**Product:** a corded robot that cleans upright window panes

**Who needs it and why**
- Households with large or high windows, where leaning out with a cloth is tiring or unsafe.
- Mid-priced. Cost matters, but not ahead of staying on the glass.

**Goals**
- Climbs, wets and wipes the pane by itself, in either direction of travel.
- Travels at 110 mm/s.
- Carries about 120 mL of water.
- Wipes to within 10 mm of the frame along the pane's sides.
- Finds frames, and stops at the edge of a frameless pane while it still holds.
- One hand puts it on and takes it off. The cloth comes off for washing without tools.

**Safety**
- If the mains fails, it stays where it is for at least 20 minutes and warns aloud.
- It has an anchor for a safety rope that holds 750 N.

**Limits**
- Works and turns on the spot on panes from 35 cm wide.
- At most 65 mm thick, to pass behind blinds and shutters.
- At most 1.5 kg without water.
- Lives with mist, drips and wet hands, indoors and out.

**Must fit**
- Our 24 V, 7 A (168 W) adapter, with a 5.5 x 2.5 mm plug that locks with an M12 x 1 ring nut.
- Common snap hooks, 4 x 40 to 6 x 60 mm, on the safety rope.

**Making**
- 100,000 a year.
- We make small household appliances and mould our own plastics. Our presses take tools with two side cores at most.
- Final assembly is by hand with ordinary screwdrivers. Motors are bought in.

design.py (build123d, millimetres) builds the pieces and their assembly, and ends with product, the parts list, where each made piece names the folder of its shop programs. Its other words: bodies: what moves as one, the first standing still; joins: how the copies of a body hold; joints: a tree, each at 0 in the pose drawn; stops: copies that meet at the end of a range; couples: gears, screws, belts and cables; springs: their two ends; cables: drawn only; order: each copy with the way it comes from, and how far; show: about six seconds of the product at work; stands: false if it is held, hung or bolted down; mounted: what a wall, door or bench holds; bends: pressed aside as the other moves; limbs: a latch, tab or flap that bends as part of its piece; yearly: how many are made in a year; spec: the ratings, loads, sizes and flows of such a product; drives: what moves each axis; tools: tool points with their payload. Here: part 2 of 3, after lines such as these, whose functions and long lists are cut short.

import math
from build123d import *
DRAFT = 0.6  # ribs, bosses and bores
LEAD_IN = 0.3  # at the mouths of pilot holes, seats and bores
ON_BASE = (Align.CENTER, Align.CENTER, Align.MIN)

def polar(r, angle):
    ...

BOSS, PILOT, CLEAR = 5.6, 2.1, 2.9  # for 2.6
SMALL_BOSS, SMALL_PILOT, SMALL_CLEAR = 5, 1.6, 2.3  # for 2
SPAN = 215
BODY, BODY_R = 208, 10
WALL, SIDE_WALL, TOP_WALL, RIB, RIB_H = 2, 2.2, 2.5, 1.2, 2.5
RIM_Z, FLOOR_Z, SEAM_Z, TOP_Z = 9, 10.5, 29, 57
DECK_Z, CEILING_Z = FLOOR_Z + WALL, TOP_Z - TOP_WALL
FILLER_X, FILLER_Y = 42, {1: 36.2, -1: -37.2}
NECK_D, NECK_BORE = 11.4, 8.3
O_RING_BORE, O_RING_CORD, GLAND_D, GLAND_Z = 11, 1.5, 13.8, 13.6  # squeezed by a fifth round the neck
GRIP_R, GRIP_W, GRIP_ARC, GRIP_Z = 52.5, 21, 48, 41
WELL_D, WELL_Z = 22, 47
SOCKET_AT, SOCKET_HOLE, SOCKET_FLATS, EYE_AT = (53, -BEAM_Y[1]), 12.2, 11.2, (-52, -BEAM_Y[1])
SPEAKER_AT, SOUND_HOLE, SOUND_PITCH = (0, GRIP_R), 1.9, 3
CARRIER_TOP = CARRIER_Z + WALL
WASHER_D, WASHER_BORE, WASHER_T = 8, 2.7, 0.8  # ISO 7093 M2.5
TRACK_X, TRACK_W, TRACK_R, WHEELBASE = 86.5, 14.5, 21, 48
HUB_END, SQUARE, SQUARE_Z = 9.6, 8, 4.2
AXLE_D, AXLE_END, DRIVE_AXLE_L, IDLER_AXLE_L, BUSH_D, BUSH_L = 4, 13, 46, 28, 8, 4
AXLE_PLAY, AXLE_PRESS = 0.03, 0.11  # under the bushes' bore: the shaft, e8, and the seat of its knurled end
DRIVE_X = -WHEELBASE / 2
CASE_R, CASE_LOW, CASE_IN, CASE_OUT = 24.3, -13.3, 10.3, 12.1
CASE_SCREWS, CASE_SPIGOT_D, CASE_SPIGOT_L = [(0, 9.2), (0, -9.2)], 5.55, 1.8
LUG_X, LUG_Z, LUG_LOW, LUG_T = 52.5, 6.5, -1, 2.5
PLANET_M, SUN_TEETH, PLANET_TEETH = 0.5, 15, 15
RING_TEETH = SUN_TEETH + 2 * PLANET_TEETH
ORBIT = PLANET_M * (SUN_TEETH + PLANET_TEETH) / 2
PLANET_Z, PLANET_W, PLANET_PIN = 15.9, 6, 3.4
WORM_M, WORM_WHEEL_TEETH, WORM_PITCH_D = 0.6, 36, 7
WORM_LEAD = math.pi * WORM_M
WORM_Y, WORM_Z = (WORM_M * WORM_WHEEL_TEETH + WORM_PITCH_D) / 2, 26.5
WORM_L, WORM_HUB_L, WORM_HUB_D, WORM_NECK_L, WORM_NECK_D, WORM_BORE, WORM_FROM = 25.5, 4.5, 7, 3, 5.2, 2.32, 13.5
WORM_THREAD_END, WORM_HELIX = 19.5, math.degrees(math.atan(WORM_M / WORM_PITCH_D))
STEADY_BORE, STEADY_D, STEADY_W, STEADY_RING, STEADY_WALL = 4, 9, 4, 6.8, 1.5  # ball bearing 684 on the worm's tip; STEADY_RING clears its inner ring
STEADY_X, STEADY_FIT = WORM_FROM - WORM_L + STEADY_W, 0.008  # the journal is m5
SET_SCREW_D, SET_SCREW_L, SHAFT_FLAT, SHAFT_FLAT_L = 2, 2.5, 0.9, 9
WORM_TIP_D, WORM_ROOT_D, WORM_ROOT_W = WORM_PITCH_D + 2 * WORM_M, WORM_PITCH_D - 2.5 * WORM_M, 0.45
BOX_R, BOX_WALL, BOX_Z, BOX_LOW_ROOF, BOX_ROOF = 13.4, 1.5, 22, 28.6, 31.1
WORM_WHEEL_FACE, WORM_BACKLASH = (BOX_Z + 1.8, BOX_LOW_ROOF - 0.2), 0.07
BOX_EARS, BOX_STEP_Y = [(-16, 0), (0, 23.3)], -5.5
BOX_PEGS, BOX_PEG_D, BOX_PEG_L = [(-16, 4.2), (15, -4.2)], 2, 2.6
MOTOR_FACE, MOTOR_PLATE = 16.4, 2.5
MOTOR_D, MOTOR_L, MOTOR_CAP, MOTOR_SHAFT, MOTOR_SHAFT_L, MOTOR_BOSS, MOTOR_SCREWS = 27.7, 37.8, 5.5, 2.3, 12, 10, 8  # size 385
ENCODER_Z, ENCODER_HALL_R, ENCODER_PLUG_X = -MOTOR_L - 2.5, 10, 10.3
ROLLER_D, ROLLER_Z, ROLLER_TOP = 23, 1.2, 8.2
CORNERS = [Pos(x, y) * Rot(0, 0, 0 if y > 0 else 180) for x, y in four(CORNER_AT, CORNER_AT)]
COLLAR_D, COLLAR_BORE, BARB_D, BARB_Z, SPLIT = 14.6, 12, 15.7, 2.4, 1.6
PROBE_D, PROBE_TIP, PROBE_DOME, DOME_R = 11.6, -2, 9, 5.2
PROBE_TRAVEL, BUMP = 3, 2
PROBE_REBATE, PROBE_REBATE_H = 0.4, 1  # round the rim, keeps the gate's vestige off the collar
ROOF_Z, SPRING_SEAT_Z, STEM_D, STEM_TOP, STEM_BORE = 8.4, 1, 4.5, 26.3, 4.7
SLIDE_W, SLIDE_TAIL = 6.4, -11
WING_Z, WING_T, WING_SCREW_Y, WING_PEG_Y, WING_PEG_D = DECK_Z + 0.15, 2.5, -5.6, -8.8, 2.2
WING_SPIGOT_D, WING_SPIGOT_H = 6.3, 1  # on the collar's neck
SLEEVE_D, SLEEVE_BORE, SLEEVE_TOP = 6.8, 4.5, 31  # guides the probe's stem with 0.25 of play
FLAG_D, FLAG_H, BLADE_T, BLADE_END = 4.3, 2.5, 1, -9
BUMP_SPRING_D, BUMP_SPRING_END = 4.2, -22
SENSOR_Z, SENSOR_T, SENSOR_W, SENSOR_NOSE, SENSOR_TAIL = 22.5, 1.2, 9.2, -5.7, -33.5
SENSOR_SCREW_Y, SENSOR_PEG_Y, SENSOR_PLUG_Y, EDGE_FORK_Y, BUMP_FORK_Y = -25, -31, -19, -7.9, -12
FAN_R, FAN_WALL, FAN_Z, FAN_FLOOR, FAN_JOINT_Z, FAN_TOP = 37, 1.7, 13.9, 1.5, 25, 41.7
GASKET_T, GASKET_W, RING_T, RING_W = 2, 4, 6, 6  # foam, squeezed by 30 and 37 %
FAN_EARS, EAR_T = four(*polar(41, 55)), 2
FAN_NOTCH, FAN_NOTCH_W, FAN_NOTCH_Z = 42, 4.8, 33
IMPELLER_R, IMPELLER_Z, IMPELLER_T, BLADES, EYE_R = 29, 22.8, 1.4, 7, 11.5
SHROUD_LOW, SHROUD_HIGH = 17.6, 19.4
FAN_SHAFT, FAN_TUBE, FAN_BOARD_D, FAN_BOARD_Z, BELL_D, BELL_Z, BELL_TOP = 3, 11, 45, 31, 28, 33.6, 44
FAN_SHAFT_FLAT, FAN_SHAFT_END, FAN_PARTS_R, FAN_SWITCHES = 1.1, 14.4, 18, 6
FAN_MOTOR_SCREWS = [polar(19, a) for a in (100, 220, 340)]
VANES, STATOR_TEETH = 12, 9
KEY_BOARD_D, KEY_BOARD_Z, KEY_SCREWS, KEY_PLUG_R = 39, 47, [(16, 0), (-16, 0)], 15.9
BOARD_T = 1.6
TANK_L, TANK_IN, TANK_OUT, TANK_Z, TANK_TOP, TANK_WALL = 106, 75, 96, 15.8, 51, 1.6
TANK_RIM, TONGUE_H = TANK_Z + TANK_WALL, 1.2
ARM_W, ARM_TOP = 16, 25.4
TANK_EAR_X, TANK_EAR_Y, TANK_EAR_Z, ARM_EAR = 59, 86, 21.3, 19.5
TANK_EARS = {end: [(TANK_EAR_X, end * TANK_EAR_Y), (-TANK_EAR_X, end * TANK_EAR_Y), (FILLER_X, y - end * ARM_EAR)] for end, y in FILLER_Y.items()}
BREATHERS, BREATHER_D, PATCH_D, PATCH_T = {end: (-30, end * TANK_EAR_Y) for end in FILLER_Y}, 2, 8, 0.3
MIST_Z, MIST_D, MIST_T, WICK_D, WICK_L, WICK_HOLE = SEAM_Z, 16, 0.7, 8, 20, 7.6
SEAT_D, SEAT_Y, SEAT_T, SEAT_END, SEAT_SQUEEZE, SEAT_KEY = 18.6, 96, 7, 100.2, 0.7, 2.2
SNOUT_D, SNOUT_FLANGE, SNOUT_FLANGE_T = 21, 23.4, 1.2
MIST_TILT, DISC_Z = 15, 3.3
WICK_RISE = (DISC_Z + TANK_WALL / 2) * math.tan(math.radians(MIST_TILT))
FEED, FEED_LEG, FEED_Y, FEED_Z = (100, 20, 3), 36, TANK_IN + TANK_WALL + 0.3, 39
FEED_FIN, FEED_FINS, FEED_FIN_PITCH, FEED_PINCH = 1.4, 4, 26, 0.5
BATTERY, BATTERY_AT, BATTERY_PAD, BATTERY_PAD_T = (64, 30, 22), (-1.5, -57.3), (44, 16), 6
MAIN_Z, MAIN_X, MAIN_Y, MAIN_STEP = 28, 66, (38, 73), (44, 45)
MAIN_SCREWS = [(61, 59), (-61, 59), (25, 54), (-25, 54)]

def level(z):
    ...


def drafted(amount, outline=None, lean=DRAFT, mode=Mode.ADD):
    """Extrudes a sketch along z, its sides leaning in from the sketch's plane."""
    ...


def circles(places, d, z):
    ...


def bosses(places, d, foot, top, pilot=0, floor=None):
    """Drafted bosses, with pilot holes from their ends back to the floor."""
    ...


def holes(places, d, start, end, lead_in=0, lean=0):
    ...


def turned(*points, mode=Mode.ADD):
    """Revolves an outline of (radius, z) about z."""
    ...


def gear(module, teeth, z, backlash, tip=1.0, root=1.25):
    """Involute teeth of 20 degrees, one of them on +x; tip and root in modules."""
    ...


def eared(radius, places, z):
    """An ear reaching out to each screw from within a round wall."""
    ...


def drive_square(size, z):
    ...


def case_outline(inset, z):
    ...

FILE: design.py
def case_half(way):
    """Side wall, arch and feet of one half of the belt housing; way is 1 for the inner half and -1 for the outer"""
    inside, outside = way * CASE_IN, way * CASE_OUT
    with BuildPart() as half:
        with BuildSketch(level(inside)) as arch:
            add(case_outline(0, 0))
            add(case_outline(1.9, 0), mode=Mode.SUBTRACT)
            with Locations(*[(s * (LUG_X + 0.25), LUG_LOW + LUG_T / 2) for s in (1, -1)]):
                Rectangle(9.5, LUG_T + 0.08)
        drafted(-inside, lean=1)
        with BuildSketch(level(inside)):
            add(case_outline(0, 0))
            with Locations((0, LUG_LOW + LUG_T / 2)):
                Rectangle(2 * LUG_X + 10, LUG_T + 0.08)
        drafted(outside - inside, lean=1)
        with Locations(*[(x, 0, way * LUG_Z) for x in (LUG_X, -LUG_X)]):
            Cylinder(CLEAR / 2, 8, rotation=(90, 0, 0), mode=Mode.SUBTRACT)
        axles = [(-DRIVE_X, 0)] + [(DRIVE_X, 0)] * (way < 0)
        bosses(axles, 8, inside, way * (HUB_END + 0.2))
        end, seat = (IDLER_AXLE_L - AXLE_END, AXLE_D - AXLE_PRESS) if way > 0 else (AXLE_END + 0.2, AXLE_D + 0.02)
        bosses(axles, 7.4, outside, way * (end + 1.4))
        holes(axles, seat, way * (HUB_END + 0.2), way * end, LEAD_IN)
    return half.part


def make_track_lid():
    with BuildPart() as lid:
        add(case_half(-1))
        bosses(CASE_SCREWS, 8.4, -CASE_IN, CASE_SPIGOT_L)
        holes(CASE_SCREWS, CASE_SPIGOT_D, CASE_SPIGOT_L, 0, LEAD_IN)  # these centre it on the housing's bosses
        holes(CASE_SCREWS, CLEAR, 0, -3)
        drafted(CASE_OUT - 2, circles(CASE_SCREWS, 5.5, -CASE_OUT), mode=Mode.SUBTRACT)
    return lid.part


def gearbox_outline(inset, z, ears=False):
    """Round the worm wheel and the worm, up to the motor plate; about the drive axle."""
    top, end = 20.7 - inset, MOTOR_FACE - MOTOR_PLATE - 0.25 + (inset > 0)
    with BuildSketch(level(z)) as sketch:
        Polygon((-9.5 + inset, inset), (end, inset), (end, top - 1.1), (9, top - 1.1), (7.5, top), (-9.5 + inset, top), align=None)
        fillet(sketch.vertices().sort_by_distance((-9.5, top))[0], 3.5 - inset)
        Circle(BOX_R - inset)
        if ears:  # for two screws and two pegs
            (screw, upper), (peg, lone_peg) = BOX_EARS, BOX_PEGS
            with Locations((screw[0] + SMALL_BOSS / 2, (screw[1] + peg[1]) / 2)):
                RectangleRounded(2 * SMALL_BOSS, peg[1] - screw[1] + SMALL_BOSS, 2.4)
            for x, y in (upper, lone_peg):
                with Locations((0.9 * x, 0.9 * y)):
                    SlotCenterToCenter(0.2 * math.hypot(x, y), SMALL_BOSS, rotation=math.degrees(math.atan2(y, x)))
    return sketch.sketch


def make_track_housing():
    plate_x = MOTOR_FACE - MOTOR_PLATE / 2 - 0.16
    with BuildPart() as gearbox:
        with BuildSketch(level(CASE_IN)):
            add(gearbox_outline(-0.1, 0, ears=True))
            with Locations((plate_x - 1.5, 1.8)):  # closes the gap to the motor plate
                Rectangle(3, 17, align=(Align.CENTER, Align.MIN))
        drafted(BOX_Z - CASE_IN)
        with BuildSketch(level(BOX_Z)):  # grease pocket under the worm
            add(gearbox_outline(BOX_WALL, 0))
            Circle(BOX_R, mode=Mode.SUBTRACT)
            Rectangle(24, 60, mode=Mode.INTERSECT)
        drafted(CASE_OUT - BOX_Z, mode=Mode.SUBTRACT)
        # motor plate, with a square seat for the motor's face
        with BuildSketch(level(CASE_IN)):
            with Locations((plate_x, WORM_Y)):
                Rectangle(MOTOR_PLATE, 26)
        plate = drafted(WORM_Z + 12 - CASE_IN, mode=Mode.PRIVATE).solid()
        add(plate.fillet(11, plate.edges().group_by(Axis.Z)[-1].filter_by(Axis.X)))
        with Locations(Location((MOTOR_FACE, WORM_Y, WORM_Z), (0, -90, 0))):
            Cylinder(11, 1, align=ON_BASE)
            Cylinder(MOTOR_BOSS / 2 + 0.05, MOTOR_PLATE + 0.5, align=ON_BASE, mode=Mode.SUBTRACT)  # centres a 385 motor
            with GridLocations(0, 2 * MOTOR_SCREWS, 1, 2):
                Cylinder(1.4, MOTOR_PLATE + 0.5, align=ON_BASE, mode=Mode.SUBTRACT)
        # pedestal of the worm's bearing, bored in line with the motor's seat
        with BuildSketch(level(CASE_IN)):
            with Locations((STEADY_X, WORM_Y)):
                Rectangle(STEADY_W + STEADY_WALL + 0.2, STEADY_D + 2 * STEADY_WALL, align=(Align.MAX, Align.CENTER))
        pedestal = drafted(WORM_Z + STEADY_D / 2 + STEADY_WALL - CASE_IN, mode=Mode.PRIVATE).solid()
        add(pedestal.fillet(3, pedestal.edges().group_by(Axis.Z)[-1].filter_by(Axis.X)))
        holes([(0, 0)], 2 * (BOX_R - BOX_WALL) + 0.2, WORM_Z + STEADY_D, BOX_Z, lean=DRAFT)
        with Locations(Location((STEADY_X, WORM_Y, WORM_Z), (0, -90, 0))):
            Cylinder(STEADY_D / 2 + 0.02, STEADY_W, align=ON_BASE, mode=Mode.SUBTRACT)
            Cylinder(STEADY_RING / 2, STEADY_W + 0.4, align=ON_BASE, mode=Mode.SUBTRACT)
            Cone(STEADY_D / 2 + 0.4, STEADY_D / 2, 0.5, align=ON_BASE, mode=Mode.SUBTRACT)
            Cylinder(STEADY_D / 2 + 0.4, MOTOR_FACE - STEADY_X, align=(Align.CENTER, Align.CENTER, Align.MAX), mode=Mode.SUBTRACT)
        # ring gear
        extrude(gear(PLANET_M, RING_TEETH, PLANET_Z - 0.9, -0.05, tip=1.25, root=0.7), BOX_Z - PLANET_Z + 0.9, mode=Mode.SUBTRACT)
        holes([(0, 0)], 21.2, PLANET_Z - 0.9, CASE_OUT, lean=2)
        holes(BOX_EARS, SMALL_PILOT, BOX_Z, BOX_Z - 6.5, LEAD_IN, DRAFT)
        holes(BOX_PEGS, BOX_PEG_D + 0.1, BOX_Z, BOX_Z - 6, LEAD_IN)
    with BuildPart() as housing:
        add(case_half(1))
        bosses(CASE_SCREWS, BOSS, CASE_IN, 0, PILOT)
        with Locations((DRIVE_X, 0)):
            add(gearbox.part)
        holes([(DRIVE_X, 0)], 11.7, CASE_IN, CASE_OUT)
        with BuildSketch(level(CASE_IN)):  # cores out the pedestal
            with Locations((DRIVE_X + STEADY_X - (STEADY_W + STEADY_WALL) / 2, WORM_Y)):
                RectangleRounded(2.4, STEADY_D - 1, 0.6)
        drafted(BOX_Z - STEADY_WALL - CASE_IN, mode=Mode.SUBTRACT)
    return housing.part


def pedestal_room():
    """What the gear cover leaves free for the pedestal of the worm's bearing."""
    top = BOX_ROOF + BOX_WALL
    with BuildPart() as room:
        with BuildSketch(level(top)):
            with Locations((STEADY_X + 0.12, WORM_Y - STEADY_D / 2 - STEADY_WALL - 0.2)):
                Rectangle(10, 20, align=(Align.MAX, Align.MIN))
        drafted(BOX_Z - top)
    return room.part


def make_gear_cover():
    axle_end = DRIVE_AXLE_L - AXLE_END
    with BuildPart() as cover:
        extrude(gearbox_outline(0, BOX_Z, ears=True), 2)
        drafted(BOX_ROOF + BOX_WALL - BOX_Z - 2, gearbox_outline(0, BOX_Z + 2))
        with Locations((0, BOX_STEP_Y, BOX_LOW_ROOF + BOX_WALL)):  # stepped down where it dips through the floor
            Box(40, 10, 5, align=(Align.CENTER, Align.MAX, Align.MIN), mode=Mode.SUBTRACT)
        drafted(BOX_LOW_ROOF - BOX_Z, gearbox_outline(BOX_WALL, BOX_Z), mode=Mode.SUBTRACT)
        with BuildSketch(level(BOX_LOW_ROOF)):
            add(gearbox_outline(BOX_WALL + 0.1, 0))
            with Locations((0, BOX_STEP_Y + BOX_WALL)):
                Rectangle(40, 40, align=(Align.CENTER, Align.MIN), mode=Mode.INTERSECT)
            Circle(4.4, mode=Mode.SUBTRACT)
        extrude(amount=BOX_ROOF - BOX_LOW_ROOF, mode=Mode.SUBTRACT)
        # it ends at the pedestal in an arch, which keeps the bearing's outer ring in its seat
        with BuildSketch(level(BOX_LOW_ROOF)):
            add(gearbox_outline(BOX_WALL - 0.3, 0))
            with Locations((STEADY_X, WORM_Y)):
                Rectangle(2 * STEADY_WALL, 2 * STEADY_D, mode=Mode.INTERSECT)
        extrude(amount=BOX_ROOF - BOX_LOW_ROOF)
        add(pedestal_room(), mode=Mode.SUBTRACT)
        with Locations(Location((STEADY_X, WORM_Y, WORM_Z), (0, 90, 0))):
            Cylinder(STEADY_RING / 2, STEADY_WALL, align=ON_BASE, mode=Mode.SUBTRACT)
        bosses([(0, 0)], 7.4, BOX_ROOF + BOX_WALL, axle_end + 1.4)
        holes([(0, 0)], AXLE_D - AXLE_PRESS, BOX_LOW_ROOF, axle_end, LEAD_IN)
        holes(BOX_EARS, SMALL_CLEAR, BOX_Z, BOX_Z + 2)
        extrude(circles(BOX_PEGS, BOX_PEG_D, BOX_Z), -BOX_PEG_L)  # two pegs put the axle in the middle of the ring gear
        chamfer(cover.edges().group_by(Axis.Z)[0], LEAD_IN)
    return cover.part


PLANETS = [polar(ORBIT, angle) for angle in (0, 120, 240)]


def make_planet_carrier():
    disc, top = CASE_OUT + 0.2, PLANET_Z - 0.2
    with BuildPart() as carrier:
        turned((0, HUB_END + 0.1), (5.7, HUB_END + 0.1), (5.7, disc), (10.2, disc), (10.2, top - 0.6), (9.6, top), (0, top))
        drafted(SQUARE_Z - HUB_END - 0.1, drive_square(SQUARE, HUB_END + 0.1))
        chamfer(carrier.edges().group_by(Axis.Z)[0], 0.4)
        bosses(PLANETS, PLANET_PIN, top, PLANET_Z + PLANET_W)
        holes([(0, 0)], AXLE_D + 0.15, SQUARE_Z, top, LEAD_IN)
    return carrier.part


def make_planet():
    with BuildPart() as planet:
        extrude(gear(PLANET_M, PLANET_TEETH, 0, 0.05), PLANET_W)
        holes([(0, 0)], PLANET_PIN + 0.2, 0, PLANET_W, LEAD_IN)
    return planet.part


def make_worm_wheel():
    """With the sun gear on its hub. Its teeth lean to the right hand by the worm's lead angle"""
    disc, (teeth, top) = BOX_Z + 0.1, WORM_WHEEL_FACE
    twist = math.degrees(math.tan(math.radians(WORM_HELIX)) / (WORM_M * WORM_WHEEL_TEETH / 2))  # a mm of face
    with BuildPart() as wheel:
        extrude(gear(PLANET_M, SUN_TEETH, PLANET_Z, 0.05), disc - PLANET_Z)
        extrude(circles([(0, 0)], 19.6, disc), teeth - disc)
        section = gear(WORM_M, WORM_WHEEL_TEETH, teeth, WORM_BACKLASH).face().rotate(Axis.Z, twist * (teeth - WORM_Z))
        add(Solid.extrude_linear_with_rotation(section, (0, 0, teeth), (0, 0, top - teeth), twist * (top - teeth)))
        turned((4, top), (4.2, teeth + 0.6), (8.2, teeth + 0.6), (8.4, top), mode=Mode.SUBTRACT)
        holes([(0, 0)], AXLE_D + 0.12, PLANET_Z, top)
    return wheel.part


def make_worm():
    """One start, right hand; z = 0 is the end toward the motor"""
    tip, root, neck, start = WORM_TIP_D / 2, WORM_ROOT_D / 2, WORM_NECK_D / 2, WORM_HUB_L + WORM_NECK_L
    journal = (STEADY_BORE + STEADY_FIT) / 2
    mouth = WORM_ROOT_W / 2 + (tip + 0.2 - root) * math.tan(math.radians(20))
    with BuildPart() as turn:
        with BuildSketch(Plane.XZ):
            Polygon((root, -WORM_ROOT_W / 2), (tip + 0.2, -mouth), (tip + 0.2, mouth), (root, WORM_ROOT_W / 2), align=None)
        sweep(path=Edge.make_helix(WORM_LEAD, WORM_LEAD, root), is_frenet=True)
    with BuildPart() as worm:
        turned((0, WORM_HUB_L), (neck, WORM_HUB_L), (neck, start), (tip, start), (tip, WORM_THREAD_END - 0.5), (tip - 0.5, WORM_THREAD_END), (neck, WORM_THREAD_END),
               (neck, WORM_L - STEADY_W), (journal, WORM_L - STEADY_W), (journal, WORM_L - LEAD_IN), (journal - LEAD_IN, WORM_L), (0, WORM_L))
        for k in range(-4, 4):
            with Locations((0, 0, WORM_FROM + k * WORM_LEAD)):
                add(turn.part, mode=Mode.SUBTRACT)
        Cylinder(WORM_HUB_D / 2, WORM_HUB_L, align=ON_BASE)
        holes([(0, 0)], WORM_BORE, 0, WORM_L)
        with Locations(Location((0, 0, WORM_HUB_L / 2), (0, 90, 0))):  # M2 for the set screw
            Cylinder(SET_SCREW_D / 2, WORM_HUB_D, align=ON_BASE, mode=Mode.SUBTRACT)
    return worm.part


# ---------------------------------------------------------------- corner unit

def make_corner_roller():
    r, bore = ROLLER_D / 2, COLLAR_D / 2 + 0.12
    with BuildPart() as roller:
        turned((8.1, ROLLER_Z), (r - 0.08, ROLLER_Z), (r, ROLLER_TOP), (r - 1.4, ROLLER_TOP), (r - 1.45, ROLLER_Z + 1.7), (bore + 2, ROLLER_Z + 1.7), (bore + 1.45, ROLLER_Z + 2.6),
               (bore + 1.4, ROLLER_TOP), (bore + 0.06, ROLLER_TOP), (bore, BARB_Z + 0.15), (8.1, BARB_Z + 0.15))
        fillet(roller.edges().group_by(Axis.Z)[0].sort_by(SortBy.RADIUS)[-1], 0.4)
    return roller.part


def make_corner_collar():
    r, shoulder = COLLAR_D / 2, FLOOR_Z - 0.15
    with BuildPart() as collar:
        # three barbs keep the roller on
        turned((0, ROLLER_Z), (r, ROLLER_Z), (BARB_D / 2, BARB_Z - 0.4), (BARB_D / 2, BARB_Z), (0, BARB_Z))
        with BuildSketch():
            Rectangle(20, 6)
            Rectangle(3.7, 10, align=(Align.CENTER, Align.MAX))
        extrude(amount=BARB_Z, mode=Mode.INTERSECT)
        extrude(circles([(0, 0)], COLLAR_D, ROLLER_Z), ROOF_Z - ROLLER_Z)
        with BuildSketch(level(ROOF_Z)):  # flange, and the neck that slides in the floor
            Circle(8.4)
            Rectangle(9, -SLIDE_TAIL, align=(Align.CENTER, Align.MAX))
        extrude(amount=shoulder - ROOF_Z)
        with BuildSketch(level(shoulder)):
            with Locations((0, (SLIDE_W / 2 + SLIDE_TAIL) / 2)):
                RectangleRounded(SLIDE_W, SLIDE_W / 2 - SLIDE_TAIL, 0.5)
        extrude(amount=WING_Z - shoulder)
        # a spigot centres the wing plate's sleeve on the probe
        extrude(circles([(0, 0)], WING_SPIGOT_D, WING_Z), WING_SPIGOT_H)
        holes([(0, WING_PEG_Y)], WING_PEG_D + 0.1, WING_Z, shoulder, LEAD_IN)
        drafted(ROOF_Z - ROLLER_Z, circles([(0, 0)], COLLAR_BORE + 0.05, ROLLER_Z), mode=Mode.SUBTRACT)
        with BuildSketch(level(ROLLER_Z)):
            with Locations((0, r - 0.5)):
                Rectangle(SPLIT, 3)
        drafted(ROOF_Z - ROLLER_Z, mode=Mode.SUBTRACT)
        holes([(0, 0)], STEM_BORE, ROOF_Z, WING_Z + WING_SPIGOT_H, LEAD_IN)
        holes([(0, WING_SCREW_Y)], SMALL_PILOT, ROOF_Z, WING_Z)
    return collar.part


def make_edge_probe():
    r, dome, rim = PROBE_D / 2, PROBE_DOME / 2, ROOF_Z - PROBE_TRAVEL
    step, lip = rim - PROBE_REBATE_H, r - PROBE_REBATE
    with BuildPart() as probe:
        with BuildSketch(Plane.XZ):
            with BuildLine():
                brim = JernArc((0, PROBE_TIP), (1, 0), DOME_R, 60) @ 1
                Polyline(brim, (r - 0.7, brim.Y), (r - 0.05, brim.Y + 0.7), (r, step), (lip, step), (lip, rim),
                         (dome + 0.1, rim), (dome, 2.2), (3.3, SPRING_SEAT_Z), (0, SPRING_SEAT_Z), (0, PROBE_TIP))
            make_face()
        revolve(axis=Axis.Z)
        bosses([(0, 0)], STEM_D, SPRING_SEAT_Z, STEM_TOP, SMALL_PILOT, STEM_TOP - 7)
    return probe.part


def make_probe_flag():
    """Screwed on the probe's stem. Over an edge its blade drops into the beam, bumped or not; so only light means glass, and a dead or dirty fork stops the robot"""
    with BuildPart() as flag:
        with BuildSketch(level(STEM_TOP)):
            Circle(FLAG_D / 2)
            Rectangle(BLADE_T, -BLADE_END, align=(Align.CENTER, Align.MAX))
        extrude(amount=FLAG_H)
        holes([(0, 0)], SMALL_CLEAR, STEM_TOP, STEM_TOP + FLAG_H)
        chamfer(flag.edges().group_by(Axis.Z)[0].filter_by(Axis.Y), 0.25)  # leads into the fork
    return flag.part


BUMP_SPRING_Z = DECK_Z + BUMP_SPRING_D / 2


def make_wing_plate():
    top, recess = WING_Z + WING_T, WING_Z + WING_SPIGOT_H + 0.2
    with BuildPart() as plate:
        with BuildSketch(level(WING_Z)):
            Circle(4.3)
            Rectangle(8.6, -SLIDE_TAIL, align=(Align.CENTER, Align.MAX))
        extrude(amount=WING_T)
        with Locations((0, SLIDE_TAIL, top)):  # seat of the bumper spring
            Box(5, 1.6, 1.8, align=(Align.CENTER, Align.MIN, Align.MIN))
        with Locations((0, SLIDE_TAIL, BUMP_SPRING_Z)):  # its peg
            Box(2.8, 5, 1.1, align=(Align.CENTER, Align.MAX, Align.CENTER))
        with BuildSketch(level(top)):  # flag for the collision sensor
            with Locations((0, SLIDE_TAIL + 1.6)):
                Rectangle(1.6, 2.8)
        drafted(SENSOR_Z - 2.6 - top)
        # the recess sits on the collar's spigot, and the peg keeps the plate from turning on it
        holes([(0, 0)], WING_SPIGOT_D + 0.1, WING_Z, recess, LEAD_IN)
        bosses([(0, WING_PEG_Y)], WING_PEG_D, WING_Z, WING_Z - 1.5)
        # a sleeve guides the probe's stem, and a slot in it keys the blade
        bosses([(0, 0)], SLEEVE_D, top, SLEEVE_TOP)
        holes([(0, 0)], SLEEVE_BORE, recess, STEM_TOP, LEAD_IN, DRAFT)
        with BuildSketch(level(SLEEVE_TOP)):
            Circle(FLAG_D / 2 + 0.2)
            Rectangle(BLADE_T + 0.3, SLEEVE_D, align=(Align.CENTER, Align.MAX))
        drafted(STEM_TOP - SLEEVE_TOP, mode=Mode.SUBTRACT)
        holes([(0, WING_SCREW_Y)], SMALL_CLEAR, WING_Z, top)
    return plate.part


def make_corner_board():
    with BuildPart() as board:
        with BuildSketch():
            with Locations((0, SENSOR_NOSE)):
                RectangleRounded(SENSOR_W, SENSOR_NOSE - SENSOR_TAIL, 0.8, align=(Align.CENTER, Align.MAX))
        extrude(amount=SENSOR_T)
        holes([(0, SENSOR_SCREW_Y)], 2.4, 0, SENSOR_T)
        holes([(0, SENSOR_PEG_Y)], 2, 0, SENSOR_T)
    return board.part


# ---------------------------------------------------------------- fan

def make_fan_gasket():
    with BuildPart() as gasket:
        Cylinder(FAN_R, GASKET_T, align=ON_BASE)
        Hole(FAN_R - GASKET_W)
    return gasket.part


def make_fan_housing():
    floor, ears = FAN_Z + FAN_FLOOR, FAN_JOINT_Z - EAR_T
    with BuildPart() as housing:
        extrude(eared(FAN_R, FAN_EARS, ears), EAR_T)
        drafted(FAN_Z - FAN_JOINT_Z, circles([(0, 0)], 2 * FAN_R, FAN_JOINT_Z))
        drafted(floor - FAN_JOINT_Z, circles([(0, 0)], 2 * (FAN_R - FAN_WALL), FAN_JOINT_Z), mode=Mode.SUBTRACT)
        fillet(housing.edges().filter_by_position(Axis.Z, floor - 0.01, floor + 0.01), 1.5)
        # the inlet's lip reaches into the impeller's eye
        bosses([(0, 0)], 2 * EYE_R - 1, floor, floor + 1.4)
        turned((0, FAN_Z), (EYE_R - 0.8, FAN_Z), (EYE_R - 1.8, FAN_Z + 1), (EYE_R - 1.8, floor + 1.4), (0, floor + 1.4), mode=Mode.SUBTRACT)
        holes(FAN_EARS, CLEAR, ears, FAN_JOINT_Z)
    return housing.part


def make_fan_frame():
    inner, hub, floor = FAN_R - FAN_WALL, IMPELLER_R - 0.5, FAN_JOINT_Z + EAR_T
    with BuildPart() as frame:
        with BuildSketch(level(FAN_JOINT_Z)):  # the motor's well, and guide vanes out to the wall
            with PolarLocations((inner + hub) / 2, VANES):
                Rectangle(11, 1.4, rotation=-25)
            Circle(inner + 0.6, mode=Mode.INTERSECT)
            Circle(hub)
        drafted(FAN_NOTCH_Z - FAN_JOINT_Z, lean=1)
        holes([(0, 0)], 2 * hub - 3, FAN_NOTCH_Z, floor, lean=1)
        with BuildSketch(level(FAN_JOINT_Z)):
            Circle(FAN_R)
            Circle(inner, mode=Mode.SUBTRACT)
        drafted(FAN_TOP - FAN_JOINT_Z)
        extrude(eared(FAN_R, FAN_EARS, FAN_JOINT_Z), EAR_T)
        bosses([(0, 0)], FAN_TUBE + 3.4, floor, FAN_BOARD_Z, FAN_TUBE + 0.2, FAN_JOINT_Z)
        bosses(FAN_MOTOR_SCREWS, SMALL_BOSS, floor, FAN_BOARD_Z, SMALL_PILOT, FAN_JOINT_Z)
        with BuildSketch(level(FAN_TOP)):  # way out for the leads, and for a little exhaust air that cools the body
            with Locations(polar(FAN_R, FAN_NOTCH)):
                Rectangle(5, FAN_NOTCH_W, rotation=FAN_NOTCH)
        drafted(FAN_NOTCH_Z + 0.5 - FAN_TOP, lean=1, mode=Mode.SUBTRACT)
        holes(FAN_EARS, CLEAR, FAN_JOINT_Z, floor)
    return frame.part


def make_fan_ring():
    with BuildPart() as ring:
        Cylinder(FAN_R + 2, RING_T, align=ON_BASE)
        Hole(FAN_R + 2 - RING_W)
    return ring.part


def make_impeller():
    top = IMPELLER_Z + IMPELLER_T
    with BuildPart() as impeller:
        with BuildSketch(level(IMPELLER_Z)):  # backward-curved blades; it turns the way that tightens its nut, and is balanced with its shroud on
            with PolarLocations(0, BLADES):
                SlotArc(Edge.make_three_point_arc(polar(EYE_R + 2, 0), polar(21, 38), polar(IMPELLER_R - 0.9, 68)), 1.3)
        drafted(SHROUD_LOW - IMPELLER_Z)
        turned((0, SHROUD_LOW - 1), (IMPELLER_R, SHROUD_LOW - 1), (IMPELLER_R, SHROUD_HIGH), (EYE_R, SHROUD_LOW), (0, SHROUD_LOW), mode=Mode.SUBTRACT)
        turned((0, SHROUD_LOW), (3, SHROUD_LOW), (3.6, IMPELLER_Z - 1.2), (5.5, IMPELLER_Z), (IMPELLER_R, IMPELLER_Z), (IMPELLER_R, top), (0, top))
        with BuildSketch(level(top)):  # keyed to the flat of the shaft
            Circle(FAN_SHAFT / 2 + 0.04)
            with Locations((FAN_SHAFT_FLAT + 0.04, 0)):
                Rectangle(2, 4, align=(Align.MIN, Align.CENTER), mode=Mode.SUBTRACT)
        extrude(amount=SHROUD_LOW - top, mode=Mode.SUBTRACT)
        holes([(0, 0)], FAN_SHAFT + 0.08, top, top - 0.6, LEAD_IN)
    return impeller.part


def make_impeller_shroud():
    with BuildPart() as shroud:
        turned((EYE_R, SHROUD_LOW), (EYE_R, SHROUD_LOW - 1.5), (EYE_R + 1.2, SHROUD_LOW - 1.5), (EYE_R + 1.2, SHROUD_LOW - 1),
               (IMPELLER_R, SHROUD_HIGH - 1.1), (IMPELLER_R, SHROUD_HIGH))
    return shroud.part


# ---------------------------------------------------------------- water; end is 1 for the tank at +y and -1 for the one at -y

def tank_outline(end, inset, z, arm=True):
    with BuildSketch(level(z)) as sketch:
        with Locations((0, end * (TANK_IN + TANK_OUT) / 2)):
            RectangleRounded(TANK_L - 2 * inset, TANK_OUT - TANK_IN - 2 * inset, 4 - inset)
        if arm:  # the channel from the filler
            with Locations((FILLER_X, (FILLER_Y[end] + end * (TANK_IN + 6)) / 2)):
                SlotCenterToCenter(TANK_IN + 6 - abs(FILLER_Y[end]), ARM_W - 2 * inset, rotation=90)
    return sketch.sketch


def mist_frame(end):
    """z is the way that the mist goes, from the middle of the robot."""
    return Plane((0, 0, MIST_Z), x_dir=(-end, 0, 0), z_dir=(0, end, 0)).location


def tank(end):
    with BuildPart() as seat:
        turned((0, TANK_OUT - 1), (SEAT_D / 2 + 1.6, TANK_OUT - 1), (SEAT_D / 2 + 1.5, SEAT_END), (SEAT_D / 2, SEAT_END), (SEAT_D / 2 - 0.05, SEAT_Y), (0, SEAT_Y))
        with BuildSketch(level(SEAT_END)):  # takes the key of the disc's seat, and lets the leads out
            with Locations((0, SEAT_D / 2 + 0.8)):
                Rectangle(SEAT_KEY, 3)
        drafted(SEAT_Y + 0.8 - SEAT_END, lean=1, mode=Mode.SUBTRACT)
    with BuildPart() as shell:
        for inset, mode in ((0, Mode.ADD), (TANK_WALL, Mode.SUBTRACT)):
            body = drafted(TANK_TOP - inset - TANK_RIM, tank_outline(end, inset, TANK_RIM, arm=False), 0.8, Mode.PRIVATE).solid()
            add(body.fillet(3 - inset, body.edges().group_by(Axis.Z)[-1]), mode=mode)
            drafted(ARM_TOP - inset - TANK_RIM, tank_outline(end, inset, TANK_RIM), 0.8, mode)
        with Locations(mist_frame(end)):
            add(seat.part)
            with Locations((0, WICK_RISE, TANK_OUT)):
                Cylinder(WICK_HOLE / 2, 6, mode=Mode.SUBTRACT)
        with BuildSketch(level(TANK_TOP - TANK_WALL)):  # fins pinch the feed strip against the back wall
            with Locations((0, end * (FEED_Y + FEED[2] - FEED_PINCH + 2))):
                with GridLocations(FEED_FIN_PITCH, 0, FEED_FINS, 1):
                    Rectangle(FEED_FIN, 4)
        drafted(FEED_Z - 2 - TANK_TOP + TANK_WALL)
        holes([BREATHERS[end]], BREATHER_D, TANK_TOP, TANK_TOP - TANK_WALL)  # lets air in as the water goes
    return shell.part


def tank_floor(end):
    ears, filler = TANK_EARS[end], [(FILLER_X, FILLER_Y[end])]
    with BuildPart() as floor:
        with BuildSketch(level(TANK_Z)):
            add(tank_outline(end, 0, 0))
            with Locations((0, end * TANK_EAR_Y)):
                SlotCenterToCenter(2 * TANK_EAR_X, 10.4)
            with Locations((FILLER_X, FILLER_Y[end] - end * ARM_EAR / 2)):  # the third ear holds the neck down in its gland
                SlotCenterToCenter(ARM_EAR, 10.4, rotation=90)
        extrude(amount=TANK_WALL)
        extrude(tank_outline(end, TANK_WALL + 0.1, TANK_RIM) - tank_outline(end, TANK_WALL + 1.1, TANK_RIM), TONGUE_H)  # tongue for the weld
        bosses(ears, 9.2, TANK_RIM, TANK_EAR_Z + TANK_WALL)
        holes(ears, CLEAR, TANK_EAR_Z + TANK_WALL, TANK_EAR_Z)
        drafted(TANK_EAR_Z - TANK_Z, circles(ears, BOSS + 0.4, TANK_Z), mode=Mode.SUBTRACT)
        bosses(filler, NECK_D, TANK_Z, DECK_Z, NECK_BORE, TANK_RIM)
        chamfer(floor.edges().group_by(Axis.Z)[0].sort_by(SortBy.RADIUS)[-1], 0.4)  # leads into the O-ring
    return floor.part


def make_front_tank():
    return tank(1)


def make_rear_tank():
    return tank(-1)


def make_front_tank_floor():
    return tank_floor(1)


def make_rear_tank_floor():
    return tank_floor(-1)


DISC = Pos(0, 0, DISC_Z) * Rot(MIST_TILT, 0, 0) * Pos(0, 0, -MIST_T / 2)  # the disc's back, in its seat


def make_mist_seat():
    """Holds the disc tilted toward the pane"""
    r, lip, key = SEAT_D / 2 + 0.1, MIST_D / 2 - 1.5, SEAT_END - SEAT_Y - 1.4
    with BuildPart() as seat:
        turned((lip, 0), (r, 0), (r, SEAT_T), (lip, SEAT_T))
        with Locations((0, SEAT_D / 2, 0.9)):
            Box(SEAT_KEY - 0.1, 3, key - 0.9, align=ON_BASE)
        with Locations(DISC):
            Cylinder(MIST_D / 2, MIST_T, align=ON_BASE, mode=Mode.SUBTRACT)
        with Locations((0, r, key)):  # way out for the leads
            Box(1.6, 2.2, SEAT_T, align=ON_BASE, mode=Mode.SUBTRACT)
        with Locations((0, r, DISC_Z + 1.8)):
            Box(1.6, 8, SEAT_T, align=ON_BASE, mode=Mode.SUBTRACT)
    return seat.part


def make_mist_nozzle():
    """A cap over the disc's seat. The body's wall keeps its flange, so with the tank lifted out it pulls off for a new disc or wick"""
    foot, floor, mouth, r = SEAT_END - SEAT_Y, SEAT_T - SEAT_SQUEEZE, BODY / 2 - 0.3 - SEAT_Y, SEAT_D / 2
    with BuildPart() as nozzle:
        turned((r + LEAD_IN, foot), (SNOUT_FLANGE / 2, foot), (SNOUT_FLANGE / 2, foot + SNOUT_FLANGE_T), (SNOUT_D / 2, foot + SNOUT_FLANGE_T), (SNOUT_D / 2, mouth - 0.4),
               (SNOUT_D / 2 - 0.4, mouth), (7.6, mouth), (6, floor + 0.6), (6, floor), (r, floor), (r, foot + LEAD_IN))
    return nozzle.part


def make_feed_strip():
    """Felt along the tank's back wall: it brings the water from either end to the wick, and presses that on the disc"""
    with BuildPart() as strip:
        with BuildSketch():
            RectangleRounded(*FEED[:2], 2)
            Rectangle(FEED_LEG, FEED_Z - TANK_RIM - TONGUE_H, align=(Align.CENTER, Align.MAX))  # it stands on the floor's tongue
        extrude(amount=FEED[2])
    return strip.part


# ---------------------------------------------------------------- boards and battery pad

def make_main_board():
    (near, far), (step_x, step_y) = MAIN_Y, MAIN_STEP
    with BuildPart() as board:
        with BuildSketch() as outline:
            Polygon((-step_x, near), (step_x, near), (step_x, step_y), (MAIN_X, step_y), (MAIN_X, far), (-MAIN_X, far), (-MAIN_X, step_y), (-step_x, step_y), align=None)
            fillet(outline.vertices(), 1)
        extrude(amount=BOARD_T)
        holes(MAIN_SCREWS, CLEAR, 0, BOARD_T)
    return board.part


def make_button_board():
    with BuildPart() as board:
        Cylinder(KEY_BOARD_D / 2, BOARD_T, align=ON_BASE)
        holes(KEY_SCREWS, 2.4, 0, BOARD_T)
    return board.part


def make_battery_pad():
    with BuildPart() as pad:
        with BuildSketch():
            RectangleRounded(*BATTERY_PAD, 3)
        extrude(amount=BATTERY_PAD_T)
    return pad.part


# ---------------------------------------------------------------- bought parts

def tube(outer, wall, length):
    with BuildPart() as part:
        Cylinder(outer / 2, length, align=ON_BASE)
        Hole(outer / 2 - wall)
    return part.part


# Coil springs: wire, outside diameter, active coils, free length, fitted length
FLOAT_SPRING = (0.7, 13, 2, 9.5, FLOOR_Z - CARRIER_TOP)

PROBE_SPRING = (0.4, 6.2, 5, 11.5, ROOF_Z - SPRING_SEAT_Z)
BUMPER_SPRING = (0.5, BUMP_SPRING_D, 8, 15.5, SLIDE_TAIL - BUMP_SPRING_END)  # 6 N at rest and 9 N bumped


def make_float_spring():
    return tube(FLOAT_SPRING[1], FLOAT_SPRING[0], FLOAT_SPRING[4])


def make_probe_spring():
    return tube(PROBE_SPRING[1], PROBE_SPRING[0], PROBE_SPRING[4])


def make_bumper_spring():
    return tube(BUMPER_SPRING[1], BUMPER_SPRING[0], BUMPER_SPRING[4])


def make_screw(d, length, pointed=True):
    """Pan head with a cross recess; the head bears on z = 0."""
    head, height = (0.95 * d, 0.83 * d) if pointed else (d, 0.84 * d)
    tip, point = (0.1 * d, 0.8 * d) if pointed else (0.38 * d, 0.3)
    with BuildPart() as screw:
        turned((0, -length), (tip, -length), (d / 2, point - length), (d / 2, 0), (head, 0), (head, height / 2), (0.65 * head, height), (0, height))
        with BuildSketch(level(height)):
            Rectangle(d, 0.2 * d)
            Rectangle(0.2 * d, d)
        extrude(amount=-height / 2, mode=Mode.SUBTRACT)
    return screw.part


def make_washer():
    return tube(WASHER_D, (WASHER_D - WASHER_BORE) / 2, WASHER_T)


def make_set_screw():
    """Its top lies on z = 0."""
    with BuildPart() as screw:
        Cylinder(SET_SCREW_D / 2, SET_SCREW_L, align=(Align.CENTER, Align.CENTER, Align.MAX))
        chamfer(screw.edges().group_by(Axis.Z)[0], 0.25)
        with BuildSketch():
            Rectangle(0.25, 2 * SET_SCREW_D)  # slot
        extrude(amount=-0.8, mode=Mode.SUBTRACT)
    return screw.part


def make_vent_patch():
    with BuildPart() as patch:
        Cylinder(PATCH_D / 2, PATCH_T, align=ON_BASE)
    return patch.part


def make_nut():
    """M3, standing on z = 0."""
    with BuildPart() as nut:
        with BuildSketch():
            RegularPolygon(2.75, 6, major_radius=False)
            Circle(1.5, mode=Mode.SUBTRACT)
        extrude(amount=2.4)
    return nut.part


def make_axle(length):
    """The knurl on its upper end is left smooth"""
    with BuildPart() as axle:
        Cylinder((AXLE_D - AXLE_PLAY) / 2, length, align=ON_BASE)
        chamfer(axle.edges().filter_by(GeomType.CIRCLE), 0.4)
    return axle.part


def make_inner_ring():
    return tube(5.6, (5.6 - STEADY_BORE) / 2, STEADY_W)


def make_outer_ring():
    with BuildPart() as ring:
        add(tube(STEADY_D, (STEADY_D - 6) / 2, STEADY_W))
        chamfer(ring.edges().filter_by(GeomType.CIRCLE).group_by(SortBy.RADIUS)[-1], 0.15)
    return ring.part


def make_o_ring():
    with BuildPart() as ring:
        Torus((O_RING_BORE + O_RING_CORD) / 2, O_RING_CORD / 2)
    return ring.part


def make_track_motor():
    """Its face lies on z = 0, the shaft points to +z."""
    r, cap = MOTOR_D / 2, MOTOR_CAP - MOTOR_L
    with BuildPart() as motor:
        turned((0, ENCODER_Z), (5, ENCODER_Z), (5, -MOTOR_L), (r - 0.5, -MOTOR_L), (r - 0.5, cap), (r, cap), (r, -0.9), (r - 0.9, 0), (MOTOR_BOSS / 2, 0), (MOTOR_BOSS / 2, 2), (0, 2))
        holes([(0, 0)], MOTOR_SHAFT + 0.04, ENCODER_Z, 2)
        holes([(MOTOR_SCREWS, 0), (-MOTOR_SCREWS, 0)], 2.5, 0, -6)
        with Locations((0, 9, -MOTOR_L - 1.25), (0, -9, -MOTOR_L - 1.25)):
            Box(2.8, 0.4, 2.5)  # terminals
    return motor.part


def make_track_motor_shaft():
    """With a flat for the worm's set screw."""
    with BuildPart() as shaft:
        extrude(circles([(0, 0)], MOTOR_SHAFT, ENCODER_Z - 6), MOTOR_SHAFT_L - ENCODER_Z + 6)
        chamfer(shaft.edges().group_by(Axis.Z)[-1], LEAD_IN)
        with Locations((-SHAFT_FLAT, 0, MOTOR_SHAFT_L)):
            Box(1, MOTOR_SHAFT, SHAFT_FLAT_L, align=(Align.MAX, Align.CENTER, Align.MAX), mode=Mode.SUBTRACT)
    return shaft.part


def make_encoder_board():
    with BuildPart() as board:
        extrude(circles([(0, 0)], 26, ENCODER_Z), -1.2)
        holes([(0, 0)], 5, ENCODER_Z, ENCODER_Z - 1.2)
        with BuildSketch(level(ENCODER_Z - 1.2)):  # two Hall switches and the socket
            with Locations(polar(ENCODER_HALL_R, 135), polar(ENCODER_HALL_R, 225)):
                Rectangle(2.6, 2.6, rotation=45)
            with Locations((ENCODER_PLUG_X, 0)):
                Rectangle(3.4, 9)
        extrude(amount=-4)
    return board.part


def make_encoder_disc():
    with BuildPart() as disc:
        with BuildSketch(level(ENCODER_Z - 2)):
            Circle(7.8)
            Circle(MOTOR_SHAFT / 2, mode=Mode.SUBTRACT)
        extrude(amount=-3.6)
    return disc.part


def make_fan_driver():
    """The fan motor's round board, with the socket for its leads."""
    with BuildPart() as board:
        extrude(circles([(0, 0)], FAN_BOARD_D, FAN_BOARD_Z), BOARD_T)
        holes([(0, 0)], FAN_TUBE + 0.04, FAN_BOARD_Z, FAN_BOARD_Z + BOARD_T)
        holes(FAN_MOTOR_SCREWS, SMALL_CLEAR, FAN_BOARD_Z, FAN_BOARD_Z + BOARD_T)
        with BuildSketch(level(FAN_BOARD_Z + BOARD_T)):
            with Locations(polar(FAN_PARTS_R, FAN_NOTCH)):
                Rectangle(5, 11, rotation=FAN_NOTCH)
        extrude(amount=5)
        with BuildSketch(level(FAN_BOARD_Z + BOARD_T)):
            with PolarLocations(FAN_PARTS_R, FAN_SWITCHES, 130, 190, endpoint=True):
                Rectangle(3.3, 3.3)
            with Locations(*FAN_MOTOR_SCREWS):
                Circle(6.5, mode=Mode.SUBTRACT)
        extrude(amount=1)
    return board.part


def make_fan_stator():
    """Bearing tube and wound teeth."""
    with BuildPart() as stator:
        extrude(circles([(0, 0)], FAN_TUBE, FAN_JOINT_Z), BELL_TOP - 1.6 - FAN_JOINT_Z)
        with BuildSketch(level(BELL_Z + 0.8)):
            with PolarLocations(8, STATOR_TEETH):
                Rectangle(6, 3.4)
        extrude(amount=7)
        holes([(0, 0)], FAN_SHAFT + 2, FAN_JOINT_Z, BELL_TOP)
        for z in FAN_BEARINGS:
            holes([(0, 0)], 8, z, z + 3)
    return stator.part


FAN_BEARINGS = (FAN_JOINT_Z, BELL_TOP - 4.6)


def make_fan_bearing():
    return tube(8, 2.48, 3)


def make_fan_rotor():
    """Magnet bell and shaft, with a collar, a flat and an M3 thread for the impeller."""
    r, shaft, collar = BELL_D / 2, FAN_SHAFT / 2, IMPELLER_Z + IMPELLER_T
    with BuildPart() as rotor:
        turned((0, FAN_SHAFT_END), (shaft, FAN_SHAFT_END), (shaft, collar), (2.5, collar), (2.5, FAN_JOINT_Z - 0.1), (shaft, FAN_JOINT_Z - 0.1), (shaft, BELL_TOP - 1.2),
               (r - 2.5, BELL_TOP - 1.2), (r - 2.5, BELL_Z), (r, BELL_Z), (r, BELL_TOP - 0.8), (r - 0.8, BELL_TOP), (3, BELL_TOP), (3, BELL_TOP + 0.6), (0, BELL_TOP + 0.6))
        with Locations((FAN_SHAFT_FLAT, 0, FAN_SHAFT_END)):
            Box(2, 4, collar - FAN_SHAFT_END, align=(Align.MIN, Align.CENTER, Align.MIN), mode=Mode.SUBTRACT)
    return rotor.part


def make_battery():
    with BuildPart() as pack:
        Box(*BATTERY, align=ON_BASE)
        fillet(pack.edges(), 1.5)
    return pack.part


def make_mist_disc():
    with BuildPart() as disc:
        Cylinder(MIST_D / 2, MIST_T, align=ON_BASE)
        holes([(0, 0)], 7, MIST_T, 0.2)
    return disc.part


def make_wick():
    with BuildPart() as wick:
        Cylinder(WICK_D / 2, WICK_L, align=ON_BASE)
    return wick.part


def make_optocoupler():
    """Stands on z = 0; its beam crosses the gap along x."""
    with BuildPart() as fork:
        Box(5.5, 2.6, 4.8, align=ON_BASE)
        with Locations((0, 0, 1.3)):
            Box(3, 2.6, 3.5, align=ON_BASE, mode=Mode.SUBTRACT)
    return fork.part


# ---------------------------------------------------------------- bought units, from their data sheets

SPEAKER_D = 20  # outside diameter
SPEAKER_H = 4  # depth over all
SPEAKER_RIM = 1.6  # width of the gasket on the rim
SPEAKER_RIM_H = 0.5  # gasket thickness
SPEAKER_TRAY = 2  # basket depth, rim to floor
SPEAKER_FLOOR = 14.6  # diameter of the basket's floor
SPEAKER_CUP = 10  # magnet cup diameter
SPEAKER_VENT = 1.6  # vents in the floor


def make_speaker_basket():
    a, b, g = SPEAKER_D / 2 - SPEAKER_RIM - 0.8, SPEAKER_FLOOR / 2, -SPEAKER_RIM_H
    with BuildPart() as basket:
        with BuildSketch(Plane.XZ):  # 0.5 mm sheet, pressed to a tray with a flat rim
            with BuildLine():
                Polyline((0, -SPEAKER_TRAY), (b, -SPEAKER_TRAY), (a, g), (SPEAKER_D / 2, g), (SPEAKER_D / 2, g - 0.5), (a + 0.5, g - 0.5), (b + 0.4, -SPEAKER_TRAY - 0.5), (0, -SPEAKER_TRAY - 0.5), close=True)
            make_face()
        revolve(axis=Axis.Z)
        with PolarLocations((SPEAKER_CUP + SPEAKER_FLOOR) / 4, 6):
            Cylinder(SPEAKER_VENT / 2, 100, mode=Mode.SUBTRACT)
        with Locations((0, 0, -SPEAKER_H)):
            Cylinder(SPEAKER_CUP / 2, SPEAKER_H - SPEAKER_TRAY, align=(Align.CENTER, Align.CENTER, Align.MIN))  # the magnet in its cup
        fillet(basket.edges().group_by(Axis.Z)[0], 0.5)
    return basket.part


def make_speaker_cone():
    a, g, c = SPEAKER_D / 2 - SPEAKER_RIM, -SPEAKER_RIM_H, SPEAKER_CUP * 0.36
    roll, low = 0.07 * SPEAKER_D, -SPEAKER_TRAY + 0.6
    with BuildPart() as cone:
        with BuildSketch(Plane.XZ):  # rim, roll, cone and dome: one curve drawn twice, 0.25 mm apart
            with BuildLine():
                for up in (0, 0.25):
                    Line((a - 0.02, g + up), (a - 0.8, g + up))
                    ThreePointArc((a - 0.8, g + up), (a - 0.8 - roll / 2, g + up + 0.1 * roll), (a - 0.8 - roll, g + up))
                    Line((a - 0.8 - roll, g + up), (c, low + up))
                    ThreePointArc((c, low + up), (c / 2, low + up + 0.19 * c), (0, low + up + 0.25 * c))
                Line((a - 0.02, g), (a - 0.02, g + 0.25))
                Line((0, low + 0.25 * c), (0, low + 0.25 * c + 0.25))
            make_face()
        revolve(axis=Axis.Z)
    return cone.part


def make_speaker_gasket():
    with BuildPart() as gasket:
        Cylinder(SPEAKER_D / 2, SPEAKER_RIM_H, align=(Align.CENTER, Align.CENTER, Align.MAX))
        Cylinder(SPEAKER_D / 2 - SPEAKER_RIM, SPEAKER_RIM_H, align=(Align.CENTER, Align.CENTER, Align.MAX), mode=Mode.SUBTRACT)
    return gasket.part


def make_speaker_terminals():
    wide = (SPEAKER_FLOOR - SPEAKER_CUP) / 2 - 0.6
    with BuildPart() as terminals:
        with Locations((0, -(SPEAKER_FLOOR + SPEAKER_CUP) / 4, -SPEAKER_TRAY - 0.5)):
            Box(SPEAKER_CUP * 0.38, wide, 0.6, align=(Align.CENTER, Align.CENTER, Align.MAX))
        with Locations((-SPEAKER_CUP * 0.1, -(SPEAKER_FLOOR + SPEAKER_CUP) / 4, -SPEAKER_TRAY - 1.1), (SPEAKER_CUP * 0.1, -(SPEAKER_FLOOR + SPEAKER_CUP) / 4, -SPEAKER_TRAY - 1.1)):
            Cylinder(min(wide, SPEAKER_CUP * 0.2) * 0.4, 0.2, align=(Align.CENTER, Align.CENTER, Align.MAX))  # solder
    return terminals.part


DC_PANEL_SOCKET_PIN = 2.45  # centre pin
DC_PANEL_SOCKET_MOUTH = 6.3  # opening for the plug
DC_PANEL_SOCKET_FLANGE = 15  # flange diameter
DC_PANEL_SOCKET_FLANGE_H = 2  # flange height
DC_PANEL_SOCKET_NOSE = 7  # length of the M12 x 1 thread in front of the flange, for the plug's ring nut
DC_PANEL_SOCKET_FRONT = DC_PANEL_SOCKET_FLANGE_H + DC_PANEL_SOCKET_NOSE
DC_PANEL_SOCKET_NECK = 12  # major diameter of the neck's thread
DC_PANEL_SOCKET_FLATS = 11  # across the neck's two flats
DC_PANEL_SOCKET_LEN = 14  # neck length behind the panel's front
DC_PANEL_SOCKET_DEEP = 10  # depth that the plug enters
DC_PANEL_SOCKET_PANEL = 2  # panel thickness as drawn
DC_PANEL_SOCKET_NUT = 14  # nut, across flats
DC_PANEL_SOCKET_NUT_H = 4.3  # nut height
DC_PANEL_SOCKET_TAGS = [[0, 0], [0, -4], [0, 4]]  # solder tags, as [x, y]: centre pin, sleeve, switch
DC_PANEL_SOCKET_TAG = [2.2, 0.4, 4.5]  # tag: width, thickness, length


def make_dc_panel_socket_body():
    with BuildPart() as body:
        Cylinder(DC_PANEL_SOCKET_NECK / 2, DC_PANEL_SOCKET_LEN, align=(Align.CENTER, Align.CENTER, Align.MAX))
        Box(DC_PANEL_SOCKET_NECK, DC_PANEL_SOCKET_FLATS, 2 * DC_PANEL_SOCKET_LEN, mode=Mode.INTERSECT)  # two flats keep it from turning
        Cylinder(DC_PANEL_SOCKET_FLANGE / 2, DC_PANEL_SOCKET_FLANGE_H, align=(Align.CENTER, Align.CENTER, Align.MIN))
        Cylinder(DC_PANEL_SOCKET_NECK / 2, DC_PANEL_SOCKET_FRONT, align=(Align.CENTER, Align.CENTER, Align.MIN))
        chamfer(body.edges().group_by(Axis.Z)[-1], 0.5)
        with Locations((0, 0, DC_PANEL_SOCKET_FRONT)):
            Cylinder(DC_PANEL_SOCKET_MOUTH / 2, DC_PANEL_SOCKET_DEEP, align=(Align.CENTER, Align.CENTER, Align.MAX), mode=Mode.SUBTRACT)
    return body.part


def make_dc_panel_socket_metal():
    wide, thick, long = DC_PANEL_SOCKET_TAG
    with BuildPart() as metal:
        with Locations((0, 0, DC_PANEL_SOCKET_FRONT - DC_PANEL_SOCKET_DEEP)):
            Cylinder(DC_PANEL_SOCKET_PIN / 2, DC_PANEL_SOCKET_DEEP - 1, align=(Align.CENTER, Align.CENTER, Align.MIN))
        fillet(metal.edges().group_by(Axis.Z)[-1], 0.3 * DC_PANEL_SOCKET_PIN)
        for x, y in DC_PANEL_SOCKET_TAGS:
            with Locations((x, y, -DC_PANEL_SOCKET_LEN - long / 2)):
                Box(wide, thick, long)
            with Locations(Location((x, y, -DC_PANEL_SOCKET_LEN - 0.65 * long), (90, 0, 0))):
                Cylinder(0.28 * wide, 2, mode=Mode.SUBTRACT)  # wire eye
    return metal.part


def make_dc_panel_socket_nut():
    with BuildPart() as nut:
        with BuildSketch(Plane.XY.offset(-DC_PANEL_SOCKET_PANEL)):
            RegularPolygon(DC_PANEL_SOCKET_NUT / 2, 6, major_radius=False, rotation=30)
            Circle(DC_PANEL_SOCKET_NECK / 2 + 0.02, mode=Mode.SUBTRACT)
        extrude(amount=-DC_PANEL_SOCKET_NUT_H)
    return nut.part


TACT_SWITCH_W = 6  # body, both ways
TACT_SWITCH_H = 4.3  # height of the button's top over the board
TACT_SWITCH_HB = 3.5  # height of the body over the board
TACT_SWITCH_BUTTON = 3.5  # button diameter
TACT_SWITCH_RIM = 4.3  # height of the button's round part; below H if a square head for a cap stands on it
TACT_SWITCH_SQ = 0.0  # side of the square head, 0 if none
TACT_SWITCH_PX = 8  # terminals apart along x, middle of hole or pad
TACT_SWITCH_PY = 4.5  # terminals apart along y
TACT_SWITCH_LEG = 0.7  # terminal width
TACT_SWITCH_PIN = 0  # terminal length below the board's top, 0 for surface mount
TACT_SWITCH_SPAN = 9  # width over the terminals


def make_tact_switch_body():
    side, pin = TACT_SWITCH_W / 2, TACT_SWITCH_PX / 2
    leg = [(side - 0.3, 1), (side - 0.3, 1.3), (side + 0.7, 1.3), (side + 0.7, 0.3), (TACT_SWITCH_SPAN / 2, 0.3), (TACT_SWITCH_SPAN / 2, 0), (side + 0.4, 0), (side + 0.4, 1)]
    if TACT_SWITCH_PIN:  # kinked, so that it holds in the board until it is soldered
        leg = [(side - 0.3, 1), (side - 0.3, 1.3), (pin + 0.15, 1.3), (pin + 0.15, 0), (TACT_SWITCH_SPAN / 2, -1), (pin + 0.15, -2), (pin + 0.1, -TACT_SWITCH_PIN),
               (pin - 0.1, -TACT_SWITCH_PIN), (pin - 0.15, -2), (TACT_SWITCH_SPAN / 2 - 0.3, -1), (pin - 0.15, 0), (pin - 0.15, 1)]
    with BuildPart() as body:
        with Locations((0, 0, (TACT_SWITCH_HB - 0.4) / 2)):
            Box(TACT_SWITCH_W, TACT_SWITCH_W, TACT_SWITCH_HB - 0.4)
        with Locations((0, 0, TACT_SWITCH_HB - 0.2)):
            Box(TACT_SWITCH_W - 0.3, TACT_SWITCH_W - 0.3, 0.4)  # the steel cover
        with Locations(*[(s * 0.38 * TACT_SWITCH_W, t * 0.38 * TACT_SWITCH_W, TACT_SWITCH_HB + 0.1) for s in (-1, 1) for t in (-1, 1)]):
            Cylinder(0.07 * TACT_SWITCH_W, 0.2)  # the pegs that rivet it on
        with Locations((0, 0, TACT_SWITCH_HB)):
            Cylinder(TACT_SWITCH_BUTTON / 2 + 0.1, 2.6, mode=Mode.SUBTRACT)
        for y in (-TACT_SWITCH_PY / 2, TACT_SWITCH_PY / 2):
            with BuildSketch(Plane.XZ.offset(y)):
                with BuildLine():
                    Polyline(*leg, close=True)
                make_face()
                mirror(about=Plane.YZ)
            extrude(amount=TACT_SWITCH_LEG / 2, both=True)
    return body.part


def make_tact_switch_button():
    with BuildPart() as button:
        with Locations((0, 0, TACT_SWITCH_HB - 0.8)):
            Cylinder(TACT_SWITCH_BUTTON / 2, TACT_SWITCH_RIM - TACT_SWITCH_HB + 0.8, align=(Align.CENTER, Align.CENTER, Align.MIN))
        chamfer(button.faces().sort_by(Axis.Z)[-1].edges(), 0.15)
        if TACT_SWITCH_SQ:
            with Locations((0, 0, (TACT_SWITCH_RIM + TACT_SWITCH_H) / 2)):
                Box(TACT_SWITCH_SQ, TACT_SWITCH_SQ, TACT_SWITCH_H - TACT_SWITCH_RIM)  # a cap presses onto it
    return button.part


SINTERED_BUSH_BORE = 4  # shaft diameter
SINTERED_BUSH_OD = 8  # outside diameter
SINTERED_BUSH_L = 4  # length
SINTERED_BUSH_CH = 0.2  # chamfers


def make_sintered_bush_bush():
    with BuildPart() as bush:
        Cylinder(SINTERED_BUSH_OD / 2, SINTERED_BUSH_L, align=(Align.CENTER, Align.CENTER, Align.MIN))
        Cylinder(SINTERED_BUSH_BORE / 2, 3 * SINTERED_BUSH_L, mode=Mode.SUBTRACT)
        chamfer(bush.edges().filter_by(GeomType.CIRCLE), SINTERED_BUSH_CH)
    return bush.part

# ---------------------------------------------------------------- places

UPRIGHT = Plane((0, 0, SPAN / 2), x_dir=(-1, 0, 0), z_dir=(0, 1, 0)).location
OVER = Rot(180, 0, 0)
SIDES = ("right", "left")
UNITS = [UPRIGHT * Plane((s * TRACK_X, 0, TRACK_R), x_dir=(0, -s, 0), z_dir=(-s, 0, 0)).location for s in (1, -1)]
DRIVES, IDLERS = ([unit * Pos(x, 0) for unit in UNITS] for x in (DRIVE_X, -DRIVE_X))
MOTORS = [drive * Plane((MOTOR_FACE, WORM_Y, WORM_Z), x_dir=(0, 1, 0), z_dir=(-1, 0, 0)).location for drive in DRIVES]
WORMS = [motor * Pos(0, 0, MOTOR_FACE - WORM_FROM) * Rot(0, 0, 180) for motor in MOTORS]
STEADIES = [worm * Pos(0, 0, WORM_L - STEADY_W) for worm in WORMS]
SLIDES = [UPRIGHT * corner for corner in CORNERS]
FORKS = (Pos(0, EDGE_FORK_Y, SENSOR_Z + SENSOR_T), Pos(0, BUMP_FORK_Y, SENSOR_Z) * OVER)
SPEAKER = UPRIGHT * Pos(*SPEAKER_AT, GRIP_Z - WALL) * Rot(0, 0, -90)
INLET = UPRIGHT * Pos(*SOCKET_AT, WELL_Z)
MISTS = [UPRIGHT * mist_frame(end) * Pos(0, 0, SEAT_Y) for end in (1, -1)]
FEEDS = [UPRIGHT * mist_frame(end) * Pos(0, FEED_Z - MIST_Z, FEED_Y) for end in (1, -1)]


def at(places, z, turn=Location(), frames=(UPRIGHT,)):
    return [frame * Pos(x, y, z) * turn for frame in frames for x, y in places]


if __name__ == "__main__":
    middle = [(0, 0)]
    screw, long_screw, short_screw = make_screw(2.6, 8), make_screw(2.6, 12), make_screw(2.6, 6.5)
